**Electric spraying hexacopter, 40 litres**

**Who needs it**
- Spraying contractors and large farms that fly the aircraft themselves and mend it in their own workshops. They treat slopes, wet ground and tall crops where a tractor can't go.

**Targets**
- Payload: 40 kg, as 40 L of liquid.
- Ready to fly, with battery and empty tank: 45.7 kg.
- 66.6 V supply, to suit the chargers in use; 12 kW in loaded hover.
- Spray at 7 L/min or more, with droplet size set from the ground during flight.
- One battery must empty one full tank.
- Take off from a 4 m circle, blades included.
- Filler no higher than 0.9 m above the ground.

**Handling and repair**
- Folds by hand, without tools, to ride on a pickup.
- Battery and tank come out without tools.
- A full tank stays locked down at 3 g upward.
- A damaged arm is changed at the field's edge with hand tools.

**Environment**
- Crop chemicals, dust, sun, and a daily wash with a hose.

**Business**
- 300 aircraft a year.
- A middle-priced product: cost matters, but a lost spraying day costs the owner more.
- The maker has an ordinary light-engineering shop with machining, sheet metal, welding and electronics assembly. It can call on moulders, foundries, extruders, composite and rubber firms, and the usual drone component suppliers.

The designer's answer:

**What six rotors must lift**

I estimate 52.8 kg ready to fly, which is over the target. With 40 kg of liquid, each rotor carries 92.8 × 9.81 / 6 = 152 N in hover. I size each for 280 N, so full thrust is 1.85 times the loaded weight. The other hard case is a full tank thrown upward at 3 g: 44 kg with its lid gives 1,300 N.

The 4 m circle would allow six rotors of 1.30 m, 50 mm apart. They would cut the ideal hover power by about a seventh, but need nose and tail arms 0.40 m longer, which would meet the ground when they hang folded. I take 1.12 m rotors, with about 56 mm between neighbours' tips. The nose and tail blades pass some 25 mm over the ends of the canopies, a gap to be worked out for blade droop and arm bending before the first flights, and watched in them.

Each rotor sweeps 0.99 m², so the ideal power is 152 N × 7.9 m/s = 1.20 kW. With 70% for the rotor and 88% for the drive, six take about 11.7 kW. Rotors of 1.04 m, on side arms 0.11 m shorter, would take 11.7 × 1.12 / 1.04 = 12.6 kW, which is 5% over the 12 kW asked.

**Motors without gears**

A small motor with a reducer would weigh less, but gears need sealing and care in dust and wash water. I use direct outrunners, rated at 8 N m with 15 N m peak. Hover needs 1.71 kW / 232 rad/s = 7.4 N m; full thrust at 3,000 rpm needs about 14. Two 6002 bearings carry the shaft, and 280 N of thrust is a tenth of one bearing's static rating.

At full speed a blade pulls 3.3 kN on its pivot. An 8 mm shoulder screw stands in a bored seat in the hub and passes through a 4 mm bar above the blade. Each takes half the pull, so the screw's thread neck isn't bent.

**A tank that passes through the frame**

A trunk of 274 × 258 mm needs 566 mm of height for 40 L. Stood on the frame, it would put the filler near 1.2 m. Hung below, it would reach the ground. So the tank drops through the frame, with a wider shoulder that rests on the side beams. The lid's catch tops out at 809 mm.

Two quarter-turn latches under the beams reach into pockets moulded in the trunk. Each holds 650 N. Its 4 mm aluminium bit sees 8.1 N m on 77 mm³, or 105 MPa, well below the alloy's yield of about 240.

**Beams, plates and corner blocks**

A moulded carbon frame would be lighter, but a cracked one is scrap to an owner with a hand drill. I choose extruded 30 × 65 mm beams between 2.5 mm aluminium plates. One side-beam drawing serves both sides. Slices of extrusion hold the arms' stubs at the corners and ends, and spring pins take the shear between plates, beams and blocks.

**Arms that pass each other when folded**

The side arms must lie along the frame, front arms backward and rear arms forward. On upright pins they would meet. I roll their pins 18°, so the front arms rise as they fold and the rear ones sink; their axes are about 160 mm apart where they cross. At the motors, the side tubes' axes come in from 1,124 to about 273 mm from the centreline. The rear pair folds first and opens last. The nose and tail arms hang down.

Full thrust puts 280 N × 0.796 m = 223 N m on the carbon tube at its socket. On a 50 × 47 mm tube that is 83 MPa, modest for carbon-epoxy. The aluminium stub sees about 54 MPa across its screw holes, before local peaks.

A toggle clamp would be quicker to lock, but it pulls on one side. I use a winged union nut, Tr 65 × 4, which draws a whole flange against the fixed half. Hand torque of 15 N m gives only some 1.5 kN, too little to keep the faces shut even in hover. The thread then carries the bending, and the joint can work slightly. With an O-ring's drag as its only lock it could work loose, and the arm would fold in flight. So a sprung index plunger in one wing drops its pin into one of 24 holes round the socket's flange. A nut that creeps back is caught within 15°, or 0.17 mm of travel. To fold the arm, the hand pulls the plunger's knob and turns it to park the pin. A parked pin doesn't lock, and a pin that rests between two holes leaves its knob standing out almost as far. So the hand eases the tight nut back until the pin drops in, and the pilot sees that all six knobs are down before each flight. The play that this leaves, up to 0.17 mm, stays open: the thread's load and wear with it have to be worked out before the collars' vibration test.

**Droplets set by speed**

Pressure nozzles would have to be changed for another droplet size. Spinning discs change it with motor speed. Five hang under the side and tail rotors; the nose arm has none. Two 4 L/min pumps feed 1.6 L/min to each. A 2 mm nipple at each disc, at about 0.8 bar, evens out the flow.

Throwing that liquid off a 39 mm radius at 7,000 rpm takes 0.0267 kg/s × 733 rad/s × 0.039² = 0.030 N m, plus air drag. The motor is rated at 0.036, and the liquid cools its case on the way through.

**Leads and hoses across the folds**

The battery's current splits on a heavy-copper board into six pairs, each carrying about 29 A in hover. The front arms' power leads run inside the side beams. Each arm's leads end at a plug in its stub, beside a hose coupling on the five arms that spray. Across the fold, leads and hose share a smooth sheath, and two loose turns in the tube pay out as the arm folds. The flight controller has its own fused supply, separate from the spray gear's.

**Processes for 300 aircraft**

- Beams, blocks, clamps and fold parts are extrusions, then sawn, turned or milled. The dies put metal where it is needed, so there is less to cut away.
- Plates and brackets are laser-cut, with at most one bend, so changes need no tool.
- Blades are moulded in glass-filled nylon: 3,600 a year in two hands. Flutes core out the thick root from above and leave the stretched underside whole.
- Canopies are moulded in ASA. Thermoformed shells would need their bosses bonded on, and would thin out in the deep, narrow screw wells.
- The tank is rotationally moulded in HDPE, which gives a closed hollow with pockets from a modest tool. It asks for generous radii and room for 1% scatter, which tapered rubber pegs take up.
- The atomiser's neck, housing, cover and disc are turned from acetal, which resists the chemicals and needs no tooling.

Stators, magnet rings, atomiser motors, speed controllers, pumps, avionics, battery and carbon tubes are bought.

**Building and mending it**

Beams, blocks and floors go together first, then stubs, power board and decks. Landing gear and finished arms follow. The tank drops in from above, then the battery; the blades go on last.

To change an arm, the owner removes four screws, draws it off its stub and parts the plug and hose. The battery slides down two rails until a latch clicks. The tank's hose has a self-sealing coupling.

**Check against the brief**

- 40 L: not shown. I estimate about 41 L to the brim, but a tank moulded 1% small holds 3% less, or 39.8 L. The mould needs a little more depth; to be confirmed by filling.
- 45.7 kg: missed, at an estimated 52.8 kg. Repairable aluminium is part of the price. Will the buyer accept 7.1 kg more for a frame that he can mend?
- 66.6 V: met. 12 kW in hover: not shown, at an estimated 11.7 kW. My efficiencies may be out by more than the 0.3 kW to spare, and hover torque takes 7.4 N m of the rated 8, so power and motor heat have to be tested.
- 7 L/min: 8 by the pumps' rating; to be tested with the lines fitted. Droplet size: adjustable, with its range to be tested.
- One battery per tank: 66.6 V × 30 Ah = 2.0 kWh, or 10.2 minutes at 11.7 kW (8.2 with a fifth kept in reserve), against 5 minutes of spraying. Met on paper; to be flown.
- 4 m circle: met, 3.66 m across the tips.
- Filler at 0.9 m: met, 0.81 m over the catch.
- Folding by hand: met. The folded outline over the blades is still to be measured on a pickup. Left loose, the folded blades and the hanging nose and tail arms would swing in transport, so a kit in the box, which isn't in the model yet, is to hold them and come off before flight. Each arm gets a foam holder, cut to the blades' parked place and strapped to the tube inboard of the speed controller. The nose and tail arms get a webbing strap each, which passes round the tube, buckles to both legs and draws the arm in against its fold stop. The kit's hold on a rough road is to be tried.
- Battery and tank without tools: met, by hand latches and a quick coupling.
- Tank at 3 g: the latches hold, but the 2.8 mm plastic ledge may dent near that load. Its bending has to be worked out; to be tested.
- Arm change with hand tools: met, with four screws.
- Chemicals and washing: seals and potted speed controllers are in place; to be tested. Dust and sun: not shown. The motors' IPX6 covers water only, so they need a dust test, and the exposed HDPE, PP, nylon and acetal parts need UV-stabilised grades.
- Price: not costed; parts, moulds and labour have to be priced before release.

The blade roots need a spin and flapping fatigue test, and the collars a vibration test, before anyone flies a full tank.

design.py (build123d, millimetres) builds the pieces and their assembly, and ends with product, the parts list, where each made piece names the folder of its shop programs. Its other words: bodies: what moves as one, the first standing still; joins: how the copies of a body hold; joints: a tree, each at 0 in the pose drawn; stops: copies that meet at the end of a range; cables: drawn only; order: each copy with the way it comes from, and how far; show: about six seconds of the product at work; bends: pressed aside as the other moves; limbs: a latch, tab or flap that bends as part of its piece; yearly: how many are made in a year; spec: the ratings, loads, sizes and flows of such a product; drives: what moves each axis; tools: tool points with their payload; balances: it walks, flies, swims or balances; tolerances: datums, sizes and fits that matter, by piece. Part 1 of 6:

FILE: design.py
"""Agricultural spraying hexacopter, 40 litres: nose toward -y, floor at z = 0."""

import functools
import math
from typing import NamedTuple

from build123d import *


X, Y, Z = Vector(1, 0, 0), Vector(0, 1, 0), Vector(0, 0, 1)
SIDES = (1, -1)
LOW = (Align.CENTER, Align.CENTER, Align.MIN)
HIGH = (Align.CENTER, Align.CENTER, Align.MAX)
PITCH = {3: 0.5, 4: 0.7, 5: 0.8, 6: 1}  # ISO metric coarse
CLEAR = {3: 3.4, 4: 4.5, 5: 5.5, 6: 6.6}  # ISO 273 medium
SINK_M4 = 9  # ISO 10642 head
CLINCH = {3: (4.2, 6.3, 1.5), 4: (5.4, 7.9, 2), 6: (8.7, 11, 4)}  # self-clinching nuts: hole, body, height
GROMMET = {6: (4, 9, 1.5), 30: (24, 35, 2.2), 35: (28, 40, 2.2)}  # by the hole: bore, flange, its thickness
LEAD_IN = 0.5
BEND_K = 0.38
COVE, SHUT_OFF = 1.25, 3  # mouldings: inside corners have half the wall, and edges where the mould's halves shut on each other lean so many degrees


def sin(degrees):
    return math.sin(math.radians(degrees))


def cos(degrees):
    return math.cos(math.radians(degrees))


def tan(degrees):
    return math.tan(math.radians(degrees))


# ---- Centre frame. Its two ends are drawn alike, with +y outward.
BEAM_W, BEAM_H, BEAM_X, BEAM_END = 30, 65, 157, 284
BEAM_WEB, BEAM_FLANGE, BEAM_RIB, BEAM_RIB_H = 1.5, 5, 4.5, 11  # hollow section with ribs on its outer side to tap into
BEAM_WAY, BEAM_WAY_Y = 35, 208  # cable way across the beam
FLOOR_Z, PLATE = 552, 2.5
DECK_Z, ARM_Z = FLOOR_Z + BEAM_H, FLOOR_Z + BEAM_H / 2
DECK_TOP, FLOOR_UNDER = DECK_Z + PLATE, FLOOR_Z - PLATE
BEAM_IN, BEAM_OUT = BEAM_X - BEAM_W / 2, BEAM_X + BEAM_W / 2
CROSS_Y, CROSS_NEAR, CROSS_FAR = BEAM_END - BEAM_W / 2, 47, 100
BEAM_SCREWS_Y = (228, 272)
FRAME_PIN_D, FRAME_PIN_L, BEAM_PIN_Y, BLOCK_PIN_S, SEAT_PIN_S = 5, 8, 260, -27, 64  # spring pins carry the shear between the plates and the beams, blocks and seats
TANK_BAY, BATTERY_BAY = 176, 237  # where the front and rear plates begin
DECK_BACK, FLOOR_BACK, DECK_EDGE = 200, 213, 296
TONGUE_HALF, WIRE_HOLE, WIRE_HOLE_X, WIRE_HOLE_Y, MAST_HOLE = 42, 30, 41, 203, 6
SPARE_HOLE, SPARE_HOLE_X = 12, 192  # in the rear corners, shut by blanking grommets
SWEEP, CORNER_X, CORNER_Y = 22, 232, 229  # side arms: their angle to x, and where they leave the corner blocks
BLOCK_INNER, BLOCK_DEPTH, BLOCK_WALL = 36, 36, 5
BLOCK_SCREWS = ((-10, -29.5), (-8, 52), (-29, 61))  # in the arm's frame
BLOCK_SKIN, BLOCK_VOID_FROM, BLOCK_VOID_TO = 5, 28, 46  # a hollow beside the stub's seat, which stays whole all round
NOSE_Y, NOSE_RISE = 303, 8  # nose and tail arms rise from here, with the plates' ends
SEAT_W, SEAT_FROM, SEAT_STEP, SEAT_TO, SEAT_TOP, SEAT_R = 86, 56, 92, 100, 50, 14
SEAT_SCREW_X, SEAT_SCREW_S = 34, 74
SEAT_VOID_X, SEAT_VOID_W, SEAT_VOID_H = 34, 12, 32
FACE_T, FACE_SCREW_X, FACE_SCREW_Z = 2, 35, 24  # the plate that closes a seat's hollows
STUB_D, STUB_WALL, STUB_OUT, STUB_SCREW = 50, 4, 45, 16
STUB_BORE, STUB_GLUED_D, STUB_LIP = STUB_D - 2 * STUB_WALL, STUB_D - 0.1, 2  # its bonded end stops on a lip
BULKHEAD_S, BULKHEAD_T, CONNECTOR_D, CONNECTOR_Z, COUPLING_D, COUPLING_Z = 21, 6, 22, 6, 10, -13  # an arm's leads and hose unplug in the stub's mouth
CONNECTOR_FROM, CONNECTOR_SPLIT, CONNECTOR_TO, COUPLING_FROM, COUPLING_TO = 4, 32, 54, 12, 44
SHORT_ROOT = 104

# ---- Fold joint: x along the arm, the hinge toward +y. The collar is a union nut across the split
ROLL = 18  # of the side hinges, so that front arms fold upward and rear arms downward
FOLD_STOP, FOLD_STOWED = 118, 116
HINGE_S, HINGE_Y, LUG_R, SPLIT_S = 72, 38, 8, 104
BARREL_D, ROOT_CORED, ROOT_BORE, ROOT_SHOULDER, ROOT_LUG_FROM, ROOT_HALF = 61, 46, 54, 3, 54, 26
ROOT_SCREWS_S, ROOT_SEAMS_S, SEAM_W, SEAM_DEPTH = (14, 33), (5, 23), 1.5, 0.5
KNUCKLE_HALF, KNUCKLE_UNDER, HEEL_S, STOP_ARM, FORK_FLOOR, FORK_R = 11, 18, 82.5, 9, 25, 5.2
LOCK_THREAD, LOCK_PITCH, LOCK_FROM, LOCK_TURNS = 65, 4, 86, 5.5  # Tr 65 x 4, ISO 2904
LOCK_CREST, LOCK_FLANK, LOCK_TIP = 0.25, 15, 1.5  # clearance over a crest, flank angle, and the groove's floor with its play
SOCKET_BORE, UNION_D, UNION_TO, SOCKET_D, SOCKET_END = 34, 60, 116, 55, 166
TUBE_FROM, TUBE_PIN_S, TUBE_PIN_D, TUBE_PIN_L = 110, 156, 5, 8  # a short pin at each side leaves the bore free
COLLAR_FROM, COLLAR_D, COLLAR_NECK_D, COLLAR_WALL, LIP_TO, WING_R, WING_W = 84, 72, 60, 2, 126, 43, 10
WING_FROM, WING_TO, COLLAR_TAPER, COLLAR_NECK, EAR_FROM = 88, 136, 147, 155, 159
CORD, CORD_S, CORD_GROOVE_D, CORD_GROOVE_W = 2, 121, 58.3, 2.7  # O-ring 55 x 2, whose drag steadies the collar
INDEX_S, INDEX_D, INDEX_FROM, INDEX_L, INDEX_PIN_D, INDEX_PULL, INDEX_KNOB_D, INDEX_KNOB, INDEX_HOLES = 108, 6, 31, 17, 3, 3, 10, 6, 24  # an index plunger in the collar's wing locks it to the socket's flange
PIN_D, PIN_HEAD_D, PIN_HEAD, PIN_GROOVE_D, CLIP_T = 8, 12, 2.5, 6, 0.7  # E-clip DIN 6799 6
BUSH_OD, BUSH_L, BUSH_FLANGE_D, BUSH_FLANGE = 10, 10, 15, 1

# ---- Arm and pod: origin on the tube's axis under the rotor shaft, x outward
TUBE_D, TUBE_BORE, TUBE_PAST = 50, 47, 60
SIDE_REACH, SHORT_REACH = 962, 547
TUBE_DRAIN_X, TUBE_DRAIN_D = -187, 8
PLATFORM_Z, PLATFORM_T = 33, 4
CLAMP_FROM, CLAMP_TO, CLAMP_D, CLAMP_HALF, CLAMP_NECK = -48, 52, 56, 40, 16
BAND_X, BAND_W, CLAMP_FLAT = 24, 14, 27
JAW_HALF, JAW_Z, JAW_X, SLIT = 12, -41, 36, 2
PINCH_X, PINCH_Z, HOSE_WAY, DRAIN_D = 27, -34.5, 16, 8
GUTTER_W, GUTTER_DEPTH = 3, 1.5  # it drains the pocket under the lower bearing
CHECK_X, CHECK_D, CHECK_L = -122, 12, 34  # anti-drip valve in the hose
MOTOR_SCREW_X, MOTOR_SCREW_Y = 24, 34
SADDLE_FROM, SADDLE_TO, SADDLE_D, SADDLE_UNDER = -195, -52, 55, 25
STRAP_FROM, STRAP_TO, STRAP_W, ARCH_Z, STRAP_R = -166, -100, 16, 12, 4
LEAD_WAY_X, LEAD_WAY, SADDLE_FLOOR = (STRAP_FROM + STRAP_TO) / 2, 22, 27
ESC_TO, ESC_W, ESC_TOP, ESC_R, ESC_ROOF, ESC_WALL = -78, 48, 66, 4, 59, 1.8
ESC_SCREW_IN, ESC_SCREW_Y, ESC_POST, ESC_LEDGE = 5, 19, 10, 53
FIN_FROM, FIN_PITCH, FIN_GAP, FIN_COUNT, FIN_ROOT, FIN_ROWS = -182, 7, 3, 8, 61, (-14, -7, 0, 7, 14)
PANEL_FROM, PANEL_TO, PANEL_HALF, PANEL_RISE = -123, -93, 19, 1.5
PHASE_Z, PHASE_PITCH, PHASE_HALF, PHASE_D, PHASE_PLUG_L = 43.5, 7, 11.5, 6, 9
GUARD_FROM, GUARD_TO, GUARD_TOP, GUARD_HALF, GUARD_FOOT, GUARD_SCREW_Y = -77.5, -60, 62, 14, 24, 19.5
CAP_D, CAP_SHOULDER, CAP_END, CAP_BOSS_D, CAP_TAB_Z, CAP_TAB_W = 55, 63, 69, 34, -38, 14

# ---- Motor: 36 slots
BASE_D, BASE_TOP, BASE_GROOVE_Z = 100, 41, 36
STATOR_D, STATOR_BORE, STACK_FROM, STACK_TO, SLOTS, POLES, END_TURNS = 106, 72, 50, 68, 36, 42, 3.5
DRUM_WALL, TOWER_D, TOWER_TOP, WELL_Z, BASE_VENTS, BASE_VENT_D = 3, 39, 66, 37, 6, 10
SHAFT_D, BEARING_D, BEARING_W, BEARING_RING_D = 15, 32, 9, 20.4  # bearing 6002-2RS
LOWER_BEARING_Z, UPPER_BEARING_Z = 37, TOWER_TOP - BEARING_W
CIRCLIP_GROOVE_D, CIRCLIP_SLOT, CIRCLIP_T, SHAFT_END = 14.3, 1.1, 1, 34  # circlip DIN 471 15
SHAFT_HEAD_D, SHAFT_TOP, SHAFT_BORE = 19, 85, 8
BELL_D, RING_BORE, MAGNET_T, RING_FROM = 117, 112, 2.5, 48
BELL_UNDER, BELL_PLATE, VANE_TOP, BELL_BOSS_D, BELL_BOSS_UNDER, BELL_SPIGOT = 73, 76, 80, 48, 69, 3
VANES, VANE_W, VANE_FROM, BELL_VENTS, BELL_VENT_D, BELL_VENT_R = 20, 5, 48, 6, 20, 36
FAN_COVER_T, HUB_T, HUB_LOBE_D, HUB_WAIST, HUB_SCREW_X, HUB_SCREW_Y = 1, 10, 30, 20, 10, 16
HUB_TOP = VANE_TOP + FAN_COVER_T + HUB_T
PIVOT_X, PIVOT_D, PIVOT_L, PIVOT_THREAD, PIVOT_NECK_D, PIVOT_NECK, PIVOT_HEAD_D, PIVOT_HEAD = 40, 8, 25, 11, 4.58, 2.6, 13, 5.5  # shoulder screw ISO 7379, tightened to 4 N m
PIVOT_SUNK, PIVOT_SINK, HUB_BOSS_D, HUB_BOSS = 4, 0.3, 14, 4.5  # the shoulder stands in a bored seat, and bosses under the hub take its thread
PIVOT_POSITION = 0.02  # of the pivots' bores in hub and bar, so that any bar goes on any hub
PIVOT_TOP = HUB_TOP - PIVOT_SUNK + PIVOT_L
WASHER_D, WASHER_BORE, WASHER_T, BAR_T, BAR_W, BAR_SLOT_L, BAR_SLOT_W = 16, 8.4, 1.6, 4, 18, 58, 7
SPRING_D, SPRING_BORE, SPRING_T, SPRING_FREE, SPRING_FITTED, SPRINGS = 16, 8.2, 0.4, 0.9, 0.6, 3  # disc springs DIN 2093 C, stacked alternately, press the blade's eye and take up 0.55 of scatter either way
SPRING_GAP = SPRINGS * SPRING_FITTED
EYE_D, EYE_T, EYE_WEB, EYE_BEVEL = 30, PIVOT_L - PIVOT_SUNK - SPRING_GAP - BAR_T - 2 * WASHER_T, 3.8, 20
FLUTE_W, FLUTE_PITCH, FLUTE_L, FLUTE_START, FLUTE_SWEEP, FLUTE_COVE = 2.2, 6, 50, 8, 120, 0.8  # four flutes core the blade's thick root from above
BLADE_Z, BLADE_STOWED, BLADE_BACK, BLADE_AHEAD = HUB_TOP + WASHER_T + EYE_T / 2, 88, 117, 146
BLADE_ROWS = [  # radius, leading edge, trailing edge, thickness, pitch angle, thickness at the edges
    (48, 12.5, 12.5, 10.5, 0, 9), (64, 14, 15, 9, 7, 5), (85, 20, 26, 6, 17, 1.8), (112, 26, 37, 6, 21, 1), (140, 30, 45, 6, 21, 1),
    (173, 31, 47, 5.7, 19, 1), (228, 28, 42, 5.4, 16, 1), (273, 24, 34, 5.2, 14, 1), (317, 20, 28, 4.8, 12, 1), (394, 17, 24, 4.2, 10, 1),
    (472, 14, 21, 3.4, 9, 1), (527, 11, 16, 2.8, 8, 1), (560, 7, 9, 2.2, 7, 1)]
BLADE_FOIL = ((0, 0), (0.03, 0.42), (0.1, 0.76), (0.3, 1), (0.55, 0.85), (0.8, 0.46), (1, 0))  # share of chord, share of thickness
BLADE_CAMBER = 0.04
BLADE_GATE, GATE_FLAT = 5, EYE_D / 2 - 0.3  # the gate is cut off at a flat on the eye

# ---- Atomiser, on the rotor's axis
NECK_D, NECK_WAIST_D, NECK_END, NECK_FLANGE, NECK_SCREW_X, NECK_SCREW_Y = 48, 41, -68, 5, 15, 7
STALK_D, STALK_BORE, STALK_END, STALK_THREAD, STALK_THREAD_L, NECK_THREAD_L, FINE = 20, 11, -154, 16, 10, 18, 1
HEAD_RIM_D, HEAD_RIM_Z, HEAD_D, HEAD_END, HEAD_BORE, FEED_SPIGOT = 42, -172, 38, -206, 34.5, 9
FEED_D, FEED_SHOULDER, FEED_UNDER, FEED_R, PORT_R = 86, -213, -218, 13.6, 33
NIPPLE_BORE, NIPPLE_THREAD, NIPPLE_L, NIPPLE_Y = 2, 4, 9, 1.6  # its bore shares the flow evenly among the five atomisers
SPINNER_D, SPINNER_L, SPINNER_Z, SPINNER_SCREW_R, SPINDLE_D, SPINDLE_IN = 34, 20, -211, 7, 5, 19  # atomiser motor
SPINNER_NOSE_D, SPINNER_NOSE_L = 20, 14.2  # its nose holds the bearings
INLET_DEPTH, FEED_WAY, FEED_PIPE_D, FEED_PIPE_L, FEED_HOLE = 7.5, 2.8, 3.8, 6, 4  # the way through its case ends in a pipe that stands in the cover's hole
SPINNER_UNDER, SPINNER_TOP = SPINNER_Z + SPINNER_NOSE_L, SPINNER_Z + SPINNER_NOSE_L + SPINNER_L
DISC_D, DISC_FOOT_D, DISC_TOP, DISC_WELL_Z, DISC_UNDER, DISC_WELL_D = 78, 58, -220.5, -224, -232, 36
DRIVE_PIN_L, DRIVE_SLOT_DEPTH, NUT_WELL_D, NUT_Z = 12, 2, 14, -228  # a cross pin drives the disc, and a locking nut keeps it on
DISC_GROOVES, GROOVE_W, GROOVE_DEPTH, DISC_DIMPLES, DIMPLE_R, DIMPLE_D, DIMPLE_DEPTH = 24, 2.5, 1.5, 6, 19, 8, 2

# ---- Cradles, in the x-z plane from the beam's outer face
CRADLE_Y, CRADLE_T, CRADLE_RIB, CRADLE_FOOT_HALF, CRADLE_FOOT_H, CRADLE_FOOT_T = 133, 15, 2.5, 20, 62, 3.5
CRADLE_SCREW_Y, CRADLE_SCREW_Z, CRADLE_RIBS, RIB_COVE = 14, 25, (0.2, 0.4, 0.6), 0.8  # a larger cove would make lumps where the ribs cross
PAD_BORE_R, PAD_R, PAD_T, PAD_LIP, FORK_RIM, FORK_TIP, FORK_TILT = 27, 31, 8, 23, 3.5, 20, 7  # the fork opens along the tube's way in

# ---- Canopies
SKIN, DRAFT, CANOPY_HALF, CANOPY_BLEND, SEAL_T, SEAL_W, RIM_GAP = 2.5, 1.5, 175, 6, 12, 9, 8.5
CANOPY_POST_Y, NOSE_POST_X, NOSE_POST_L, TAIL_POST_X, TAIL_POST_L, INSERT_D, BOSS_D = 300, 162, 90, 86, 110, 5, 10  # they draw the rims down on the seals
NOSE_PLAN = ((CANOPY_HALF, 312), (137, 384), (124, 395), (104, 400))
TAIL_END, TAIL_R, TAIL_TOP, TAIL_CREASE, TAIL_SLOPE = 390, 55, 682, 332, 20
NOSE_FACETS = [  # a point and the outward direction
    ((CANOPY_HALF, 0, 652), (0.6, 0, 1)), ((80, 0, 690), (0.32, 0, 1)), ((0, 289, 692), (0, 0.55, 1)), ((76, 289, 690), (0.3, 0.45, 1))]
HUMP_FACETS = [
    ((0, 0, 720), (0, 0, 1)), ((36, 0, 720), (0.45, 0, 1)), ((62, 0, 708), (1.1, 0, 1)), ((0, 298, 720), (0, 0.66, 1)),
    ((38, 298, 720), (0.75, 0.66, 1)), ((84, 0, 600), (1, 0, 0.03))]
NOTCH_HALF, NOTCH_TOP, NOTCH_FROM = 44.5, 649.5, 380
NOSE_SCREWS_X, TAIL_SCREWS_X, POCKET_HALF, POCKET_DEPTH, SCREW_BACK = (77, 155), (100, 155), 6, 14, 8
PLUG_RECESS, PLUG_RECESS_Z = ((79, 262), (46, 296)), 662
SEAL_BACK, SOCKET_SEAL_T = 18, 10  # the seals run back to the beams, and one lies round the battery socket

# ---- Tank and lid
TANK_WALL, TANK_BLEND, TANK_COVE, TANK_TOP, TANK_HALF, TRUNK_HALF, LID_Y = 2.8, 13, 4.5, 773, 210, 137, -34
PEG_D, PEG_H, PEG_TIP_D, PEG_TAPER, PEG_STUD, PEGS_Y = 14, 34, 6, 12, 6, (-168.7, 100.7)  # four rubber pegs lead the tank in and give with its 1 % of scatter; its coves centre it between the beams
TICKS_Z, TICK_Y, TICK_L, TICK_W, TICK_DEPTH = (660, 707), -25, 24, 2.5, 0.6  # the scale that it is filled by: 30 and 35 litres
SHOULDER_FACETS = [
    ((0, 0, DECK_Z), (0, 0, -1)), ((0, 0, TANK_TOP), (0, 0, 1)), ((TANK_HALF, 0, 0), (1, 0, 0)), ((0, -172, 0), (0, -1, 0)), ((0, 104, 0), (0, 1, 0)),
    ((120, -172, 0), (0.3, -1, 0)), ((120, 104, 0), (0.3, 1, 0)), ((TANK_HALF, 0, 724), (1, 0, 0.76)), ((0, -172, 724), (0, -1, 0.6)),
    ((0, 104, 724), (0, 1, 0.6)), ((120, -172, 724), (0.3, -1, 0.66)), ((120, 104, 724), (0.3, 1, 0.66))]
TRUNK_FACETS = [
    ((0, 0, 680), (0, 0, 1)), ((0, 0, 240), (0, 0, -1)), ((TRUNK_HALF, 0, 0), (1, 0, 0)), ((0, -160, 0), (0, -1, 0)), ((0, 98, 0), (0, 1, 0)),
    ((75, -160, 0), (0.25, -1, 0)), ((75, 98, 0), (0.25, 1, 0)), ((0, -160, 330), (0, -1, -0.36))]
SUMP_FACETS = [
    ((0, 0, 290), (0, 0, 1)), ((0, 0, 194), (0.16, 0, -1)), ((95, 0, 214), (1, 0, -0.5)), ((0, -100, 214), (0, -1, -0.3)), ((0, 46, 214), (0, 1, -0.6))]
OUTLET_Y, OUTLET_Z, OUTLET_BOSS_D, OUTLET_D, ELBOW_Y = -121, 222, 50, 16.66, -150  # G3/8
FITTING_D, FITTING_FLANGE_D, FITTING_FLANGE, FITTING_IN = 23, 30, 5, 8  # a threaded fitting, spin-welded from outside
LID_L, LID_W, LID_R, LID_TOP, LID_CHAMFER = 290, 166, 44, 807, 6
TANK_NECK_IN, TANK_NECK_TOP, MOUTH_IN, RIM_IN, RIM_TOP, RIM_T = 9, 787, 28, 11, 799, 3  # sizes ending in IN: inward from the lid's edge
SPIGOT_T, SPIGOT_L, GASKET_T, GASKET_OVER, CHANNEL_T, CHANNEL_H, VENT_D, VENT_Z = 2, 4, 8, 3, 1.5, 5, 4, 793.3
LID_HINGE_X, LID_HINGE_Z, LID_HINGE_OUT, LID_PIN_D, LID_OPEN, LID_HEEL = 68, 795, 7, 3, 110, 8
KNUCKLE_R, KNUCKLE_W, KNUCKLE_LEAF, LID_LUG_W = 4, 22, 4, 4
CATCH_W, CATCH_GAP, CATCH_T, CATCH_END, CATCH_TOP, CATCH_OPEN, BARB_W, BARB, BRIDGE_T = 42, 7, 1.6, 776, 809, 9, 22, 1.2, 4.4
GRIP_W, GRIP_L, GRIP_Z, GRIP_T = 34, 17, 789, 1.8  # the lip that a finger lifts

# ---- Tank latches, one under each side beam: origin on the pivot, x outward, the handle toward the tail
TANK_LATCH_T, TANK_LATCH_OPEN, TANK_LATCH_HUB, TANK_LATCH_WEB, TANK_LATCH_CORNER = 4, 90, 9, 16, 2
BIT_REACH, BIT_HALF, HANDLE_L, HANDLE_W = 34, 11, 45, 8  # the bit is the end that turns into the tank
LATCH_BUSH_D, LATCH_BUSH_BORE, LATCH_BUSH_FLANGE_D, LATCH_BUSH_FLANGE, LATCH_BUSH_PLAY, LATCH_BUSH_EDGE = 8, 5.3, 16, 1.5, 0.3, 0.2
WAVE_T, WAVE_GAP = 0.5, 0.7  # wave washer DIN 137 for M8, which keeps the latch up against the beam
DETENT_R, DETENT_D, DETENT_SINK = 14, 1.5, 2  # two countersinks in the beam: shut and open
PLUNGER_D, PLUNGER_L, PLUNGER_BALL, PLUNGER_SLOT, PLUNGER_BACK = 4, 9, 2.5, 0.6, 0.1  # ball plunger M4 x 9 with 0.8 of stroke, set just under the latch's face
LATCH_STOP_R, LATCH_STOP_D, LATCH_STOP_L, LATCH_STOP_OUT = 12, 2.5, 12, 3.5
KEEP_DEPTH, KEEP_HALF, KEEP_H, KEEP_RIM, KEEP_PLAY = 20, 21, 12, 6, 1  # a pocket moulded in each side of the trunk; the bit lies over its level ledge
KEEP_X, KEEP_Z = TRUNK_HALF - KEEP_DEPTH, FLOOR_Z - TANK_LATCH_T - KEEP_PLAY
KEEP_FACETS = [  # with +y outward
    ((0, KEEP_X, 0), (0, -1, 0)), ((0, BEAM_X, 0), (0, 1, 0)), ((0, 0, KEEP_Z), (0, 0, -1)),
    ((0, KEEP_X, KEEP_Z + KEEP_H), (0, -0.6, 1)), ((KEEP_HALF, KEEP_X, 0), (1, -0.8, 0))]

# ---- Battery
BATTERY_HALF, BATTERY_FROM, BATTERY_TO, BATTERY_UNDER, BATTERY_TOP = 136, 108, 234, 390, 700
GUIDE_Y, GUIDE_L, GUIDE_TOP, GUIDE_DROP, GUIDE_SCREW_X, LUG_HALF = 170, 45, 637, 64, 8, 16
GUIDE_HOLLOW_W, GUIDE_HOLLOW_DEPTH, GUIDE_HOLLOW_R = 37, 8, 8.5  # it lightens the rail on the beam's side, and drains at the foot
CHANNEL_X, CHANNEL_PLAY, CHANNEL_FLARE, CHANNEL_MOUTH = 131, 0.25, 8, 30  # each guide runs in a channel up the battery's side
SOCKET_X, SOCKET_FROM, SOCKET_TOP, PLUG_HALF, PLUG_DEPTH = 56, 242, 652, 30, 14
PLUG_PLAY, PLUG_LEAD = 1, 2  # the socket's contacts float, so that only the guides carry the battery
LATCH_HALF, LATCH_Y, LATCH_Z, LATCH_R, LATCH_T, LATCH_HOOK, LATCH_LEDGE, LATCH_OPEN = 12, 282, 647.5, 3.5, 3, 3, 690, 6

# ---- Landing gear
LEG_D, LEG_WALL, LEG_LEAN, LEG_SPLAY, LEG_BEND_R, LEG_TOP_Y, LEG_GAP = 25, 1.5, 9, 18, 62, 168, 7
FOOT_D, FOOT_FROM, FOOT_RISE = 40, 220, 22
SKID_Z, COUPLER_Y, COUPLER_D, COUPLER_W, COUPLER_REACH, COUPLER_BORE, COUPLER_SCREW = FOOT_D / 2, 183, 33, 18, 34, 13, 22
FLANGE_T, FLANGE_HALF, FLANGE_BACK, FLANGE_AHEAD, FLANGE_SCREW_X, FLANGE_SCREW_IN = 5, 19, 32, 42, 7.5, 7
SLEEVE_D, SLEEVE_WALL, SLEEVE_L, SLEEVE_BOLT = 30, 2.4, 46, 30
CROSSBAR_Z, CROSSBAR_D, CROSSBAR_WALL = 361, 14, 1.5
BAND_D, BAND_H, BAND_BOLT, BAND_EAR, TANG_T, TANG_D, TANG_L = 31, 14, 22, 3.5, 5, 12, 10
BAR_END_D, BAR_END_L, BAR_END_DEPTH, BAR_END_BORE = 17, 24, 18, CROSSBAR_D + 0.25

# ---- Equipment at the front end
TRAY_TOP, TRAY_T, TRAY_HALF, TRAY_FROM, TRAY_TO, TRAY_POST_X, TRAY_POSTS_Y = FLOOR_UNDER - 35, 2.5, 146, 222, 308, 137, (232, 300)
PUMP_X, PUMP_SCREW_X, PUMP_SCREWS_Y, PUMP_OUT_Y, PUMP_OUT_Z, TEE_Y, TEE_Z = 100, 18, (242, 282), 287, 494, 316, 464
METER_Y, METER_SCREWS_Y, MANIFOLD_SCREW_X, MANIFOLD_HALF, RISER_D = 234, (254, 290), 14, 22, 14
CAMERA_Z, CAMERA_SCREW_X, BRACKET_T, HANGER_HALF, HANGER_SCREW_S = 490, 13, 2, 22, 42
RADAR_Z, RADAR_LEAN, RADAR_Y, RADAR_SCREW, RADAR_UP, RADAR_POST_X, RADAR_HALF, TERRAIN_Y = 327, 15, 270, 22, 26, 43, 33, 13
POST_T, POST_W, POST_OVER = 12, 25, 14
MAST_X, MAST_Y, MAST_D, MAST_BASE_H, MAST_TOP, MAST_SCREW, MAST_FLANGE, MAST_FLAT, MAST_THREAD_L = 195, 210, 28, 28, 693, 18, 4, 14.5, 12
WHIP_END, WHIP_STUD, STUD_L = 420, 7, 8
CONTROLLER_Y, CONTROLLER_W, CONTROLLER_L, CONTROLLER_H, DAMPER_T = 258, 70, 76, 26, 6
MODULE_S, MODULE_W, MODULE_L, MODULE_H = 36, 50, 30, 13  # the flight controller's own supply
CONVERTER_X, CONVERTER_Y, CONVERTER_SCREW_Y = -100, 249, 42
HUB_X, HUB_Y, HUB_W, HUB_L, HUB_HOLES_X, HUB_HOLES_Y, BOARD_T, STANDOFF = 104, 256, 96, 96, (-42, 28), (-42, 32), 1.6, 8 - PLATE
POWER_S, POWER_W, POWER_L, POWER_T, POWER_HOLE_X, POWER_HOLE_Y = 30, 264, 40, 2, 127, 14
POWER_LUGS_X, POWER_LUG_Y, TERMINALS_X = (48, 61.5, 75), 11, (42, 49, 56)  # three studs for each pole of the battery
POWER_PLUGS_X, PLUG_PITCH = (116, 102, -88, -102, 88, -116), 10.9  # XT90 plugs in the order of the arms, all beside the deck's tongue
XT90_W, XT90_L, XT90_H, XT90_DEPTH, XT90_MATED, XT90_HOLE = 11.5, 23, 20, 10, 42, 4.6
CONVERTER_PLUG_X, MODULE_PLUG_X, AUX_PITCH = 16, -16, 5  # an XT30 and a JST VH
HUB_ARMS_X, HUB_ARMS_Y, HUB_ARM_PITCH, HUB_ROW_X, HUB_ROW_Y = -29, -32, 11, -6, -43  # the hub's plugs
LAMP_X, LAMP_Y = 120, 295


# ---------------------------------------------------------------- Features that many pieces share
class Bore(NamedTuple):
    """A drilled hole. With a thread, d is the thread's size and depth is the tap drill's."""
    at: Vector
    along: Vector
    d: float
    depth: float
    thread: float = 0
    sink: float = 0
    reamed: bool = False
    blind: bool = False

    def seat(self, lift=0.0):
        """Where a screw's head bears, with so much work under it."""
        return Plane(self.at - self.along * lift, z_dir=-self.along).location

    def from_behind(self):
        return self._replace(at=self.at + self.along * self.depth, along=-self.along)


def plain(at, along, d, depth, **more):
    return Bore(Vector(at), Vector(along), d, depth, **more)


def tapped(at, along, size, length, blind=False):
    return Bore(Vector(at), Vector(along), size, length + 3 * PITCH[size] * blind, length, blind=blind)


def drill(bores):
    """Cuts the holes out of the part that is being built."""
    tools = []
    for b in bores:
        mouth, core = Plane(b.at, z_dir=b.along), (b.d - PITCH[b.d] if b.thread else b.d) / 2
        tools.append(Solid.make_cylinder(b.d / 2, b.thread or b.depth, mouth))
        if 0 < b.thread < b.depth:
            tools.append(Solid.make_cylinder(core, b.depth, mouth))
        if b.blind:
            tools.append(Solid.make_cone(core, 0, core * tan(31), mouth.offset(b.depth)))
        if b.sink:
            tools.append(Solid.make_cone(b.sink / 2, b.d / 2, (b.sink - b.d) / 2, mouth))
    add(tools, mode=Mode.SUBTRACT)


def outline(points, plane=Plane.XY, radius=0):
    """A sketch of a polygon, with its corners rounded."""
    with BuildSketch(plane) as sketch:
        with BuildLine():
            Polyline(*points, close=True)
        make_face()
        if radius:
            fillet(sketch.vertices(), radius)
    return sketch.sketch


def turn(profile, axis=Axis.Z, mode=Mode.ADD):
    """Revolves points (diameter, place along the axis)."""
    plane = Plane.XZ if axis == Axis.Z else Plane.YX
    revolve(outline([(d / 2, s) for d, s in profile], plane), axis, mode=mode)


def solid_of(profile):
    """A profile closed along the axis."""
    return [(0, profile[0][1]), *profile, (0, profile[-1][1])]


def block(x, y, z, mode=Mode.ADD):
    """A box between three pairs of coordinates."""
    with Locations((sum(x) / 2, sum(y) / 2, sum(z) / 2)):
        Box(abs(x[1] - x[0]), abs(y[1] - y[0]), abs(z[1] - z[0]), mode=mode)


def rod(at, along, d, length, mode=Mode.ADD):
    add(Solid.make_cylinder(d / 2, length, Plane(at, z_dir=along)), mode=mode)


def both(points):
    """A half outline and its mirror image across x = 0."""
    return [*points, *((-x, y) for x, y in reversed(points))]


def ring_of(radius, count, start=0):
    return [(radius * cos(start + 360 * k / count), radius * sin(start + 360 * k / count)) for k in range(count)]


def faceted(facets, blend, inset=0.0):
    """A convex body, alike on both sides of x = 0, with blended edges; inset gives the room inside a wall."""
    with BuildPart() as body:
        block((-400, 400), (-500, 500), (100, 900))
        for (x, y, z), (u, v, w) in facets:
            for side in SIDES if u else (1,):
                face = Plane((side * x, y, z), z_dir=(side * u, v, w))
                split(bisect_by=face.offset(-blend), keep=Keep.BOTTOM)
        offset(amount=blend - inset, kind=Kind.ARC)
    return body.part


class Fold(NamedTuple):
    """One bend across a flat, parallel to x: where it starts, its angle (up) and the sheet's thickness, which is its radius too."""
    start: float
    angle: float
    t: float

    @property
    def end(self):
        return self.start + math.radians(self.angle) * self.t * (1 + BEND_K)

    @property
    def flange(self):
        """From the flat to the folded flange."""
        return Pos(0, self.start, 2 * self.t) * Rot(self.angle, 0, 0) * Pos(0, -self.end, -2 * self.t)


def fold_up(flat, fold, at=Location()):
    """Adds the flat, folded, to the part that is being built."""
    strip = lambda a, b: flat & Face.make_rect(2000, b - a, Plane((0, (a + b) / 2, 0)))
    across = strip(fold.start, fold.end).bounding_box()
    edge = Face.make_rect(across.size.X, fold.t, Plane((across.center().X, fold.start, fold.t / 2), x_dir=X, z_dir=Y))
    add(at * Solid.revolve(edge, fold.angle, Axis((0, fold.start, 2 * fold.t), X)))
    for place, part in ((at, strip(fold.start - 1000, fold.start)), (at * fold.flange, strip(fold.end, fold.end + 1000))):
        add([place * Solid.extrude(face, Z * fold.t) for face in part.faces()])


def pierced(points, holes, radius=3):
    """A flat with rounded corners and round holes (x, y, diameter)."""
    with BuildSketch() as flat:
        add(outline(points, radius=radius))
        for x, y, d in holes:
            with Locations((x, y)):
                Circle(d / 2, mode=Mode.SUBTRACT)
    return flat.sketch


def spot(frame, x=0.0, y=0.0, z=0.0):
    return (frame * Pos(x, y, z)).position


def heading(frame, way):
    return spot(frame, *way) - frame.position


# ---------------------------------------------------------------- Where the ends and the arms stand
FRONT, REAR = Rot(0, 0, 180), Location()
ENDS = (REAR, FRONT)
NOSE = Pos(0, NOSE_Y, ARM_Z) * Rot(NOSE_RISE, 0, 0)  # y along the nose or tail arm
CORNER = Pos(CORNER_X, CORNER_Y, ARM_Z) * Rot(0, 0, SWEEP)


class Arm(NamedTuple):
    name: str
    frame: Location  # x along the tube, from the foot of the fold root
    roll: float
    reach: float
    spin: int  # 1 turns anticlockwise from above; neighbours turn opposite ways

    @property
    def fold(self):
        return self.frame * Rot(self.roll, 0, 0)

    @property
    def pod(self):
        return self.frame * Pos(self.reach, 0, 0)


def side_arm(name, sx, sy, spin):
    frame = Pos(sx * CORNER_X, sy * CORNER_Y, ARM_Z) * Rot(0, 0, (0 if sx > 0 else 180) + sx * sy * SWEEP)
    return Arm(name, frame, sx * ROLL + (180 if sx * sy > 0 else 0), SIDE_REACH, spin)


def short_arm(name, end, spin):
    return Arm(name, end * NOSE * Pos(0, SHORT_ROOT, 0) * Rot(0, 0, 90), -90, SHORT_REACH, spin)


ARMS = [side_arm("front left", 1, -1, 1), side_arm("rear left", 1, 1, -1), side_arm("rear right", -1, 1, -1), side_arm("front right", -1, -1, 1),
        short_arm("tail", REAR, 1), short_arm("nose", FRONT, -1)]
SIDE_ARMS, SHORT_ARMS, SPRAY_ARMS = ARMS[:4], ARMS[4:], ARMS[:5]


# ---------------------------------------------------------------- Centre frame
def beam_section():
    """Extruded section, across and high."""
    web, rib, flange, step = BEAM_W / 2 - BEAM_WEB, BEAM_W / 2 - BEAM_RIB, BEAM_H / 2 - BEAM_FLANGE, BEAM_H / 2 - BEAM_RIB_H
    half = [(-web, -flange), (rib, -flange), (rib, -step), (web, -step)]
    with BuildSketch() as section:
        RectangleRounded(BEAM_W, BEAM_H, 1.5)
        add(outline(half + [(x, -z) for x, z in reversed(half)], radius=1), mode=Mode.SUBTRACT)
    return section.sketch


def into_flange(x, y, side, size=5):
    """A tapped hole through a beam's upper (1) or lower (-1) flange."""
    return tapped((x, y, side * BEAM_H / 2), -Z * side, size, BEAM_FLANGE + 1)


NOSE_SCREWS = [(side * x, TANK_BAY + 2 + SCREW_BACK) for side in SIDES for x in NOSE_SCREWS_X]
TAIL_SCREWS = [(side * x, BATTERY_BAY + 1 + SCREW_BACK) for side in SIDES for x in TAIL_SCREWS_X]
# A leg's flange has two screws behind the leg and one ahead, inboard: a straight driver passes the leg to each
FLANGE_HOLES = [*((x * FLANGE_SCREW_X, FLANGE_SCREW_IN - FLANGE_BACK) for x in SIDES), (-FLANGE_SCREW_X, FLANGE_AHEAD - FLANGE_SCREW_IN)]
DETENTS = [(-side * DETENT_R * sin(TANK_LATCH_OPEN / 2), DETENT_R * cos(TANK_LATCH_OPEN / 2)) for side in SIDES]  # from a tank latch's pivot: shut, then open
SIDE_BEAM_BORES = [
    *(plain((0, end * BEAM_PIN_Y, side * BEAM_H / 2), -Z * side, FRAME_PIN_D, BEAM_FLANGE + 1) for end in SIDES for side in SIDES),
    *(into_flange(0, end * y, side) for end in SIDES for y in BEAM_SCREWS_Y for side in SIDES),
    *(into_flange(x, end * (LEG_TOP_Y + y), -1) for end in SIDES for x, y in FLANGE_HOLES),
    *(into_flange(x * GUIDE_SCREW_X, end * GUIDE_Y, 1, 4) for end in SIDES for x in SIDES),
    *(tapped((BEAM_W / 2, end * CRADLE_Y + y * CRADLE_SCREW_Y, z * CRADLE_SCREW_Z), -X, 4, BEAM_RIB + 1) for end in SIDES for y in SIDES for z in SIDES),
    *(into_flange(x - BEAM_X, end * y, 1, 3) for x, y in NOSE_SCREWS + TAIL_SCREWS if x > BEAM_IN for end in SIDES),
    *(into_flange(0, end * y, 1, 4) for y in PEGS_Y for end in SIDES),
    *(into_flange(0, end * LID_Y, -1) for end in SIDES),
    *(plain((0, end * (LID_Y - LATCH_STOP_R), -BEAM_H / 2), Z, LATCH_STOP_D, BEAM_FLANGE + 1) for end in SIDES),
    *(plain((x, end * (LID_Y + y), -BEAM_H / 2), Z, DETENT_D, BEAM_FLANGE / 2, sink=DETENT_SINK, blind=True) for x, y in DETENTS for end in SIDES),
    *(plain((BEAM_W / 2, end * BEAM_WAY_Y, 0), -X, BEAM_WAY, BEAM_W) for end in SIDES)]
CROSS_BEAM_BORES = [into_flange(0, end * y, side) for end in SIDES for y in (CROSS_NEAR, CROSS_FAR) for side in SIDES]


def beam(half, bores):
    with BuildPart() as part:
        extrude(Plane.XZ * beam_section(), half, both=True)
        drill(bores)
    return part.part


def make_side_beam():
    return beam(BEAM_END, SIDE_BEAM_BORES)


def make_cross_beam():
    return beam(BEAM_IN, CROSS_BEAM_BORES)


def in_corner(x, y):
    """A point of the frame, in the corner block's coordinates."""
    return tuple(spot(CORNER.inverse(), x, y, ARM_Z))[:2]


def on_corner(s, t):
    return tuple(spot(CORNER, s, t))[:2]


def at_beam(t):
    """How far behind the block's face the beam lies, on a line t beside the arm's axis."""
    return (BEAM_OUT - CORNER_X + t * sin(SWEEP)) / cos(SWEEP)


BLOCK_OUTER, STUB_COVER = (BEAM_END - CORNER_Y) / cos(SWEEP), (BEAM_H - STUB_D) / 2
BLOCK_BORES = [
    *(tapped((s, t, side * BEAM_H / 2), -Z * side, 5, 11, blind=True) for s, t in BLOCK_SCREWS for side in SIDES),
    *(tapped((-STUB_SCREW, 0, side * BEAM_H / 2), -Z * side, 5, STUB_COVER + 1) for side in SIDES),
    *(plain((BLOCK_PIN_S, 0, side * BEAM_H / 2), -Z * side, FRAME_PIN_D, STUB_COVER + 1) for side in SIDES)]


def block_section():
    """Solid round the stub, and open toward the beam for the leads."""
    inner, outer = BLOCK_WALL - BLOCK_INNER, in_corner(BEAM_OUT, BEAM_END - 4 * BLOCK_WALL)
    points = [(0, -BLOCK_INNER), (0, BLOCK_OUTER), in_corner(BEAM_OUT, BEAM_END), outer, (-BLOCK_DEPTH, outer[1]), (-BLOCK_DEPTH, inner),
              (at_beam(inner), inner), (at_beam(-BLOCK_INNER), -BLOCK_INNER)]
    with BuildSketch() as section:
        add(outline(points, radius=2))
        with Locations((-BLOCK_DEPTH / 2, (BLOCK_VOID_FROM + BLOCK_VOID_TO) / 2)):
            RectangleRounded(BLOCK_DEPTH - 2 * BLOCK_SKIN, BLOCK_VOID_TO - BLOCK_VOID_FROM, 3, mode=Mode.SUBTRACT)
    return section.sketch


SEAT_D = STUB_D + 0.05
STUB_SEAT = [(STUB_BORE, -BLOCK_DEPTH - 1), (STUB_BORE, STUB_LIP - BLOCK_DEPTH), (SEAT_D, STUB_LIP - BLOCK_DEPTH), (SEAT_D, -LEAD_IN), (SEAT_D + 2 * LEAD_IN, 0)]


def make_corner_block():
    with BuildPart() as part:
        extrude(block_section(), BEAM_H / 2, both=True)
        turn(solid_of(STUB_SEAT), Axis.X, Mode.SUBTRACT)
        drill(BLOCK_BORES)
    return part.part


FACE_SCREWS = [(x * FACE_SCREW_X, z * FACE_SCREW_Z) for x in SIDES for z in SIDES]
SEAT_BORES = [
    *(tapped((x * SEAT_SCREW_X, SEAT_SCREW_S, side * BEAM_H / 2), -Z * side, 5, 11, blind=True) for x in SIDES for side in SIDES),
    *(tapped((0, SEAT_SCREW_S, side * BEAM_H / 2), -Z * side, 5, STUB_COVER + 1) for side in SIDES),
    *(plain((0, SEAT_PIN_S, side * BEAM_H / 2), -Z * side, FRAME_PIN_D, STUB_COVER + 1) for side in SIDES),
    *(tapped((x, SEAT_TO, z), -Y, 3, 7.5, blind=True) for x, z in FACE_SCREWS)]


def seat_outline(hole):
    with BuildSketch() as shape:
        add(outline(both([(SEAT_W / 2, -BEAM_H / 2), (SEAT_W / 2, SEAT_TOP)])))
        fillet(shape.vertices().group_by(Axis.Y)[-1], SEAT_R)
        Circle(hole / 2, mode=Mode.SUBTRACT)
    return shape.sketch


def seat_section():
    with BuildSketch() as section:
        add(seat_outline(STUB_BORE))
        with Locations((SEAT_VOID_X, 0), (-SEAT_VOID_X, 0)):
            RectangleRounded(SEAT_VOID_W, SEAT_VOID_H, 3, mode=Mode.SUBTRACT)
    return section.sketch

def make_arm_seat():
    with BuildPart() as part:
        extrude(Plane.XZ.offset(-SEAT_FROM) * seat_section(), SEAT_TO - SEAT_FROM, dir=Y)
        block((-SEAT_W, SEAT_W), (0, SEAT_STEP), (BEAM_H / 2, SEAT_TOP), Mode.SUBTRACT)  # the deck's tongue lies here
        rod((0, SEAT_FROM + STUB_LIP, 0), Y, SEAT_D, SEAT_TO - SEAT_FROM, Mode.SUBTRACT)
        add(Solid.make_cone(STUB_D / 2 + LEAD_IN, STUB_D / 2, LEAD_IN, Plane((0, SEAT_TO, 0), z_dir=-Y)), mode=Mode.SUBTRACT)
        drill(SEAT_BORES)
    return part.part


def seat_plate_flat():
    with BuildSketch() as flat:
        add(seat_outline(STUB_D + 0.6))
        fillet(flat.vertices().group_by(Axis.Y)[0], 1.5)
        with Locations(FACE_SCREWS):
            Circle(CLEAR[3] / 2, mode=Mode.SUBTRACT)
    return flat.sketch


def make_seat_plate():
    """It shuts the seat's hollows against spray and wash water."""
    with BuildPart() as part:
        extrude(seat_plate_flat(), FACE_T, dir=Z)
    return part.part


def stub_bores(screw, rolls):
    """Plain holes for the tips of the block's screws, which clock the stub while its glue is wet, and tapped ones for the fold root."""
    ways = lambda roll: [heading(Rot(roll, 0, 0), Z * side) for side in SIDES]
    return [*(plain(X * screw + out * STUB_D / 2, -out, 5.1, STUB_WALL + 1) for out in ways(0)),
            *(tapped(X * s + out * STUB_D / 2, -out, 4, STUB_WALL + 1) for s in ROOT_SCREWS_S for roll in rolls for out in ways(roll))]


SIDE_STUB = (STUB_LIP - BLOCK_DEPTH, stub_bores(-STUB_SCREW, (ROLL, -ROLL)))
SHORT_STUB = (SEAT_FROM + STUB_LIP - SHORT_ROOT, stub_bores(SEAT_SCREW_S - SHORT_ROOT, (90,)))


def stub_outside(start):
    """Turned all over: 0.15 under its seat for the glue, and 0.05 under the fold root's."""
    return [(STUB_GLUED_D - 2 * LEAD_IN, start), (STUB_GLUED_D, start + LEAD_IN), (STUB_GLUED_D, 0), (STUB_D, LEAD_IN), (STUB_D, STUB_OUT - LEAD_IN), (STUB_D - 2 * LEAD_IN, STUB_OUT)]


STUB_MOUTH = [(STUB_BORE + 2, STUB_OUT), (STUB_BORE, STUB_OUT - 1)]


def stub(start, bores):
    with BuildPart() as part:
        turn([*stub_outside(start), *STUB_MOUTH, (STUB_BORE, start)], Axis.X)
        drill(bores)
    return part.part


def bulkhead_flat():
    with BuildSketch() as flat:
        Circle(STUB_BORE / 2 + 0.3)
        for z, d in ((CONNECTOR_Z, CONNECTOR_D), (COUPLING_Z, COUPLING_D)):
            with Locations((0, z)):
                Circle(d / 2 - 0.2, mode=Mode.SUBTRACT)
    return flat.sketch


def make_bulkhead():
    """Rubber, tight in the stub: it holds the arm's socket and hose coupling, and keeps water out of the frame."""
    with BuildPart() as part:
        extrude(bulkhead_flat(), BULKHEAD_T, dir=Z)
    return part.part


def make_side_stub():
    return stub(*SIDE_STUB)


def make_short_stub():
    return stub(*SHORT_STUB)


KINK = BEAM_H / 2 * tan(NOSE_RISE / 2)
FLOOR_FOLD = Fold(NOSE_Y + KINK - PLATE * tan(NOSE_RISE / 2), NOSE_RISE, PLATE)
DECK_FOLD = Fold(NOSE_Y - KINK - 2 * PLATE * tan(NOSE_RISE / 2), NOSE_RISE, PLATE)


def on_slope(fold, s):
    """Where a place s along the nose lies in a plate's flat."""
    bend_end = PLATE * tan(NOSE_RISE / 2) - KINK if fold is FLOOR_FOLD else 2 * PLATE * tan(NOSE_RISE / 2) + KINK
    return fold.end + s - bend_end


CORNER_SCREWS = [(side * x, y) for side in SIDES for x, y in (on_corner(*p) for p in BLOCK_SCREWS)]
STUB_SCREWS = [(side * on_corner(-STUB_SCREW, 0)[0], on_corner(-STUB_SCREW, 0)[1]) for side in SIDES]
BEAM_SCREWS = [(side * BEAM_X, y) for side in SIDES for y in BEAM_SCREWS_Y]
FRAME_PINS = [(side * x, y) for x, y in ((BEAM_X, BEAM_PIN_Y), on_corner(BLOCK_PIN_S, 0)) for side in SIDES]
NEAR_SCREWS, FAR_SCREWS = ([(side * x, CROSS_Y) for side in SIDES] for x in (CROSS_NEAR, CROSS_FAR))
MAST_FEET = [Pos(side * MAST_X, MAST_Y) * Rot(0, 0, side * SWEEP) for side in SIDES]
MAST_SCREWS = [tuple(spot(foot, 0, y * MAST_SCREW))[:2] for foot in MAST_FEET for y in SIDES]
HUB_HOLES = [(x, y) for x in HUB_HOLES_X for y in HUB_HOLES_Y]
POWER_HOLES = [(x * POWER_HOLE_X, y * POWER_HOLE_Y) for x in SIDES for y in SIDES] + [(x * POWER_LUGS_X[1], -POWER_HOLE_Y) for x in SIDES]
CONVERTER_SCREWS = [(CONVERTER_X, CONVERTER_Y + y * CONVERTER_SCREW_Y) for y in SIDES]
TRAY_POSTS = [(side * TRAY_POST_X, y) for side in SIDES for y in TRAY_POSTS_Y]
MANIFOLD_SCREWS = [(side * MANIFOLD_SCREW_X, METER_Y) for side in SIDES]
WIRE_HOLES = [(side * WIRE_HOLE_X, WIRE_HOLE_Y, WIRE_HOLE) for side in SIDES]


class Plate(NamedTuple):
    """A deck or floor, all in the flat: half its outline, its cut holes (x, y, d), and where nuts (x, y, size) and standoffs are clinched in."""
    half: list
    fold: Fold
    z: float
    holes: list
    nuts: list = []
    standoffs: list = []

    def flat(self):
        seat = [(x, on_slope(self.fold, SEAT_SCREW_S)) for x in (-SEAT_SCREW_X, 0, SEAT_SCREW_X)]
        return pierced(both(self.half), self.holes + [(x, y, CLEAR[5]) for x, y in CORNER_SCREWS + STUB_SCREWS + BEAM_SCREWS + seat], 2.5)

    def at(self, x, y, z=0.0):
        return Pos(0, 0, self.z) * (self.fold.flange if y > self.fold.end else Location()) * Pos(x, y, z)

    def bores(self):
        seats = [(x, y, CLINCH[size][0]) for x, y, size in self.nuts + sized(self.standoffs, 3)]
        pins = sized([*FRAME_PINS, (0, on_slope(self.fold, SEAT_PIN_S))], FRAME_PIN_D)
        return [plain(at.position, heading(at, -Z), d, PLATE) for x, y, d in seats + pins for at in [self.at(x, y, PLATE)]]

    def build(self):
        with BuildPart() as part:
            fold_up(self.flat(), self.fold, Pos(0, 0, self.z))
            drill(self.bores())
        return part.part


def wing(edge):
    """A plate's outline round the corner block, from its inner edge at x = edge."""
    return [on_corner(at_beam(-BLOCK_INNER) + (edge - BEAM_OUT) / cos(SWEEP), -BLOCK_INNER), on_corner(0, -BLOCK_INNER), on_corner(0, BLOCK_OUTER)]


def clear(points, size):
    return [(x, y, CLEAR[size]) for x, y in points]


def sized(points, size):
    return [(x, y, size) for x, y in points]


DECK_END = [(BEAM_IN - 2, BEAM_END), (BEAM_IN - 2, DECK_EDGE), (TONGUE_HALF, DECK_EDGE), (TONGUE_HALF, on_slope(DECK_FOLD, SEAT_STEP - 3))]
FLOOR_SIDE = [(BEAM_IN - 6, FLOOR_BACK), (BEAM_OUT + 6, FLOOR_BACK), *wing(BEAM_OUT + 6), (CANOPY_HALF, BEAM_END)]
TAIL_PLAN = [(CANOPY_HALF - TAIL_R + TAIL_R * cos(a), TAIL_END - TAIL_R + TAIL_R * sin(a)) for a in range(0, 91, 15)]
OVER_BEAM, IN_BAY = ([(x, y) for x, y in NOSE_SCREWS + TAIL_SCREWS if (abs(x) > BEAM_IN) == over] for over in (True, False))
NOSE_POSTS, TAIL_POSTS = ([(side * x, CANOPY_POST_Y) for side in SIDES] for x in (NOSE_POST_X, TAIL_POST_X))
MAST_HOLES, SPARE_HOLES = ([(side * x, MAST_Y) for side in SIDES] for x in (MAST_X, SPARE_HOLE_X))
FRONT_DECK = Plate(
    [(BEAM_OUT + 5, TANK_BAY), *wing(BEAM_OUT + 5)[1:], *DECK_END], DECK_FOLD, DECK_Z,
    clear(NEAR_SCREWS, 5) + clear(OVER_BEAM[:2], 3) + WIRE_HOLES + sized(MAST_HOLES, MAST_HOLE),
    sized(IN_BAY[:2] + MAST_SCREWS + CONVERTER_SCREWS, 3), [(HUB_X + x, HUB_Y + y) for x, y in HUB_HOLES])
REAR_DECK = Plate(
    [(BEAM_IN - 3, BATTERY_BAY), (BEAM_IN - 3, DECK_BACK), (BEAM_OUT + 3, DECK_BACK), *wing(BEAM_OUT + 3), *DECK_END], DECK_FOLD, DECK_Z,
    clear(NEAR_SCREWS + FAR_SCREWS, 5) + clear(OVER_BEAM[2:], 3) + sized(SPARE_HOLES, SPARE_HOLE), sized(IN_BAY[2:], 3))
FRONT_FLOOR = Plate(
    [(BEAM_IN - 6, TANK_BAY), *FLOOR_SIDE, *NOSE_PLAN], FLOOR_FOLD, FLOOR_UNDER,
    clear(NEAR_SCREWS + FAR_SCREWS, 5) + clear(MANIFOLD_SCREWS + NOSE_POSTS, 4) + WIRE_HOLES + [(0, METER_Y, RISER_D)],
    sized(TRAY_POSTS + [(side * CAMERA_SCREW_X, on_slope(FLOOR_FOLD, HANGER_SCREW_S)) for side in SIDES], 4) + sized(MAST_HOLES, 6))
REAR_FLOOR = Plate(
    [(BEAM_IN - 3, BATTERY_BAY), (BEAM_IN - 3, FLOOR_BACK), *FLOOR_SIDE[1:], *TAIL_PLAN], FLOOR_FOLD, FLOOR_UNDER,
    clear(NEAR_SCREWS + FAR_SCREWS, 5) + clear(TAIL_POSTS, 4) + [(LAMP_X, LAMP_Y, 8)], standoffs=[(x, on_slope(FLOOR_FOLD, POWER_S + y)) for x, y in POWER_HOLES])


def make_front_deck():
    return FRONT_DECK.build()


def make_rear_deck():
    return REAR_DECK.build()


def make_front_floor():
    return FRONT_FLOOR.build()


def make_rear_floor():
    return REAR_FLOOR.build()


GUIDE_BORES = [plain((BEAM_X + x * GUIDE_SCREW_X, 0, GUIDE_TOP), -Z, CLEAR[4], GUIDE_TOP - DECK_Z) for x in SIDES]
GUIDE_FACE, GUIDE_BACK, GUIDE_FOOT, GUIDE_LEAD = CHANNEL_X + CHANNEL_PLAY, BEAM_OUT + 2, DECK_Z - GUIDE_DROP, 3


def make_battery_guide():
    """A rail down the beam's whole height: it leads the battery from the moment that it enters, keeps it square, and carries its lug."""
    points = [(GUIDE_FACE, GUIDE_FOOT), (BEAM_IN, GUIDE_FOOT), (BEAM_IN, DECK_Z), (GUIDE_BACK, DECK_Z), (GUIDE_BACK, GUIDE_TOP),
              (GUIDE_FACE + GUIDE_LEAD, GUIDE_TOP), (GUIDE_FACE, GUIDE_TOP - GUIDE_LEAD)]
    with BuildPart() as part:
        extrude(outline(points, Plane.XZ), GUIDE_L / 2, both=True)
        with BuildSketch(Plane.YZ.offset(BEAM_IN)):
            with Locations((0, GUIDE_FOOT)):
                RectangleRounded(GUIDE_HOLLOW_W, 2 * (GUIDE_DROP - 1), GUIDE_HOLLOW_R)
        extrude(amount=-GUIDE_HOLLOW_DEPTH, mode=Mode.SUBTRACT)
        drill(GUIDE_BORES)
    return part.part


# ---------------------------------------------------------------- Cradles for the folded arms
def stowed_place():
    """Where the front left tube crosses its cradle: out from the beam, and up from the beam's middle."""
    folded = ARMS[0].fold * Pos(HINGE_S, HINGE_Y) * Rot(0, 0, FOLD_STOWED) * Pos(-HINGE_S, -HINGE_Y)
    way = heading(folded, X)
    point = folded.position + way * (CRADLE_Y - folded.position.Y) / way.Y
    return round(point.X - BEAM_OUT, 1), round(point.Z - ARM_Z, 1)


FORK_X, FORK_Z = stowed_place()
FORK = Pos(FORK_X, FORK_Z) * Rot(0, 0, FORK_TILT)
CRADLE_BORES = [plain((CRADLE_FOOT_T + 0.5, z * CRADLE_SCREW_Z, y * CRADLE_SCREW_Y), -X, CLEAR[4], CRADLE_FOOT_T + 1) for y in SIDES for z in SIDES]


def jaw(radius, tip):
    """A U that opens away from the beam."""
    with BuildSketch() as shape:
        Circle(radius)
        Rectangle(radius, 2 * radius, align=(Align.MIN, Align.CENTER))
        with Locations((tip, 0)):
            Rectangle(200, 200, align=(Align.MIN, Align.CENTER), mode=Mode.SUBTRACT)
    return shape.sketch


def cradle_pocket(cell):
    """The room between the ribs, with a cove round its floor."""
    corner, depth = RIB_COVE + 0.1, (CRADLE_T - CRADLE_RIB) / 2
    floor = Face(cell.outer_wire().offset_2d(-corner - depth * tan(1), Kind.INTERSECTION).offset_2d(corner))
    with BuildPart() as pocket:
        extrude(Pos(0, 0, CRADLE_RIB / 2) * (floor if floor.normal_at().Z > 0 else -floor), depth + 2 * COVE, taper=-1)
        fillet(pocket.edges().group_by(Axis.Z)[0], RIB_COVE)
    return pocket.part


def cradle_moulding():
    """Drawn flat, as it lies in its mould: a web with ribs on both sides."""
    rim, half = PAD_R + FORK_RIM, CRADLE_FOOT_H / 2
    low, high = spot(FORK, 0, -rim), Vector(FORK_X - rim * sin(45), FORK_Z + rim * cos(45))
    heel, toe = Vector(CRADLE_FOOT_T / 2, -half), Vector(CRADLE_FOOT_T / 2, half)
    with BuildSketch() as web:
        add(outline([heel, low, (FORK_X, FORK_Z), high, toe]))
        add(FORK * jaw(rim, FORK_TIP))
        add(FORK * jaw(PAD_R, PAD_R), mode=Mode.SUBTRACT)
    with BuildSketch() as cells:
        add(outline([heel, low, (FORK_X, FORK_Z), high, toe]))
        offset(amount=-CRADLE_RIB, kind=Kind.INTERSECTION)
        add(FORK * jaw(PAD_R + CRADLE_RIB, PAD_R), mode=Mode.SUBTRACT)
        for a, b in [((heel + toe) / 2, (low + high) / 2), *((heel + (low - heel) * (k + 0.1), toe + (high - toe) * (k + 0.1)) for k in CRADLE_RIBS)]:
            with Locations(Plane((a + b) / 2, x_dir=b - a, z_dir=Z)):
                Rectangle((b - a).length * 1.2, CRADLE_RIB, mode=Mode.SUBTRACT)
    with BuildPart() as part:
        extrude(web.sketch, CRADLE_T / 2, dir=Z, taper=1)
        extrude(outline([(0, -half), (CRADLE_FOOT_T + 0.3, -half), (CRADLE_FOOT_T + 0.3, half), (0, half)]), CRADLE_FOOT_HALF, dir=Z, taper=0.5)
        fillet(part.edges().filter_by(Axis.Y).filter_by_position(Axis.Z, CRADLE_T / 2 - 0.1, CRADLE_T / 2 + 0.1).sort_by(SortBy.LENGTH)[-1], COVE)
        add([cradle_pocket(cell) for cell in cells.faces() if cell.area > 60], mode=Mode.SUBTRACT)
        mirror(about=Plane.XY)
    return part.part


def drilled(moulding, bores):
    with BuildPart() as part:
        add(moulding)
        drill(bores)
    return part.part


def make_cradle():
    return drilled(cradle_moulding(), CRADLE_BORES)
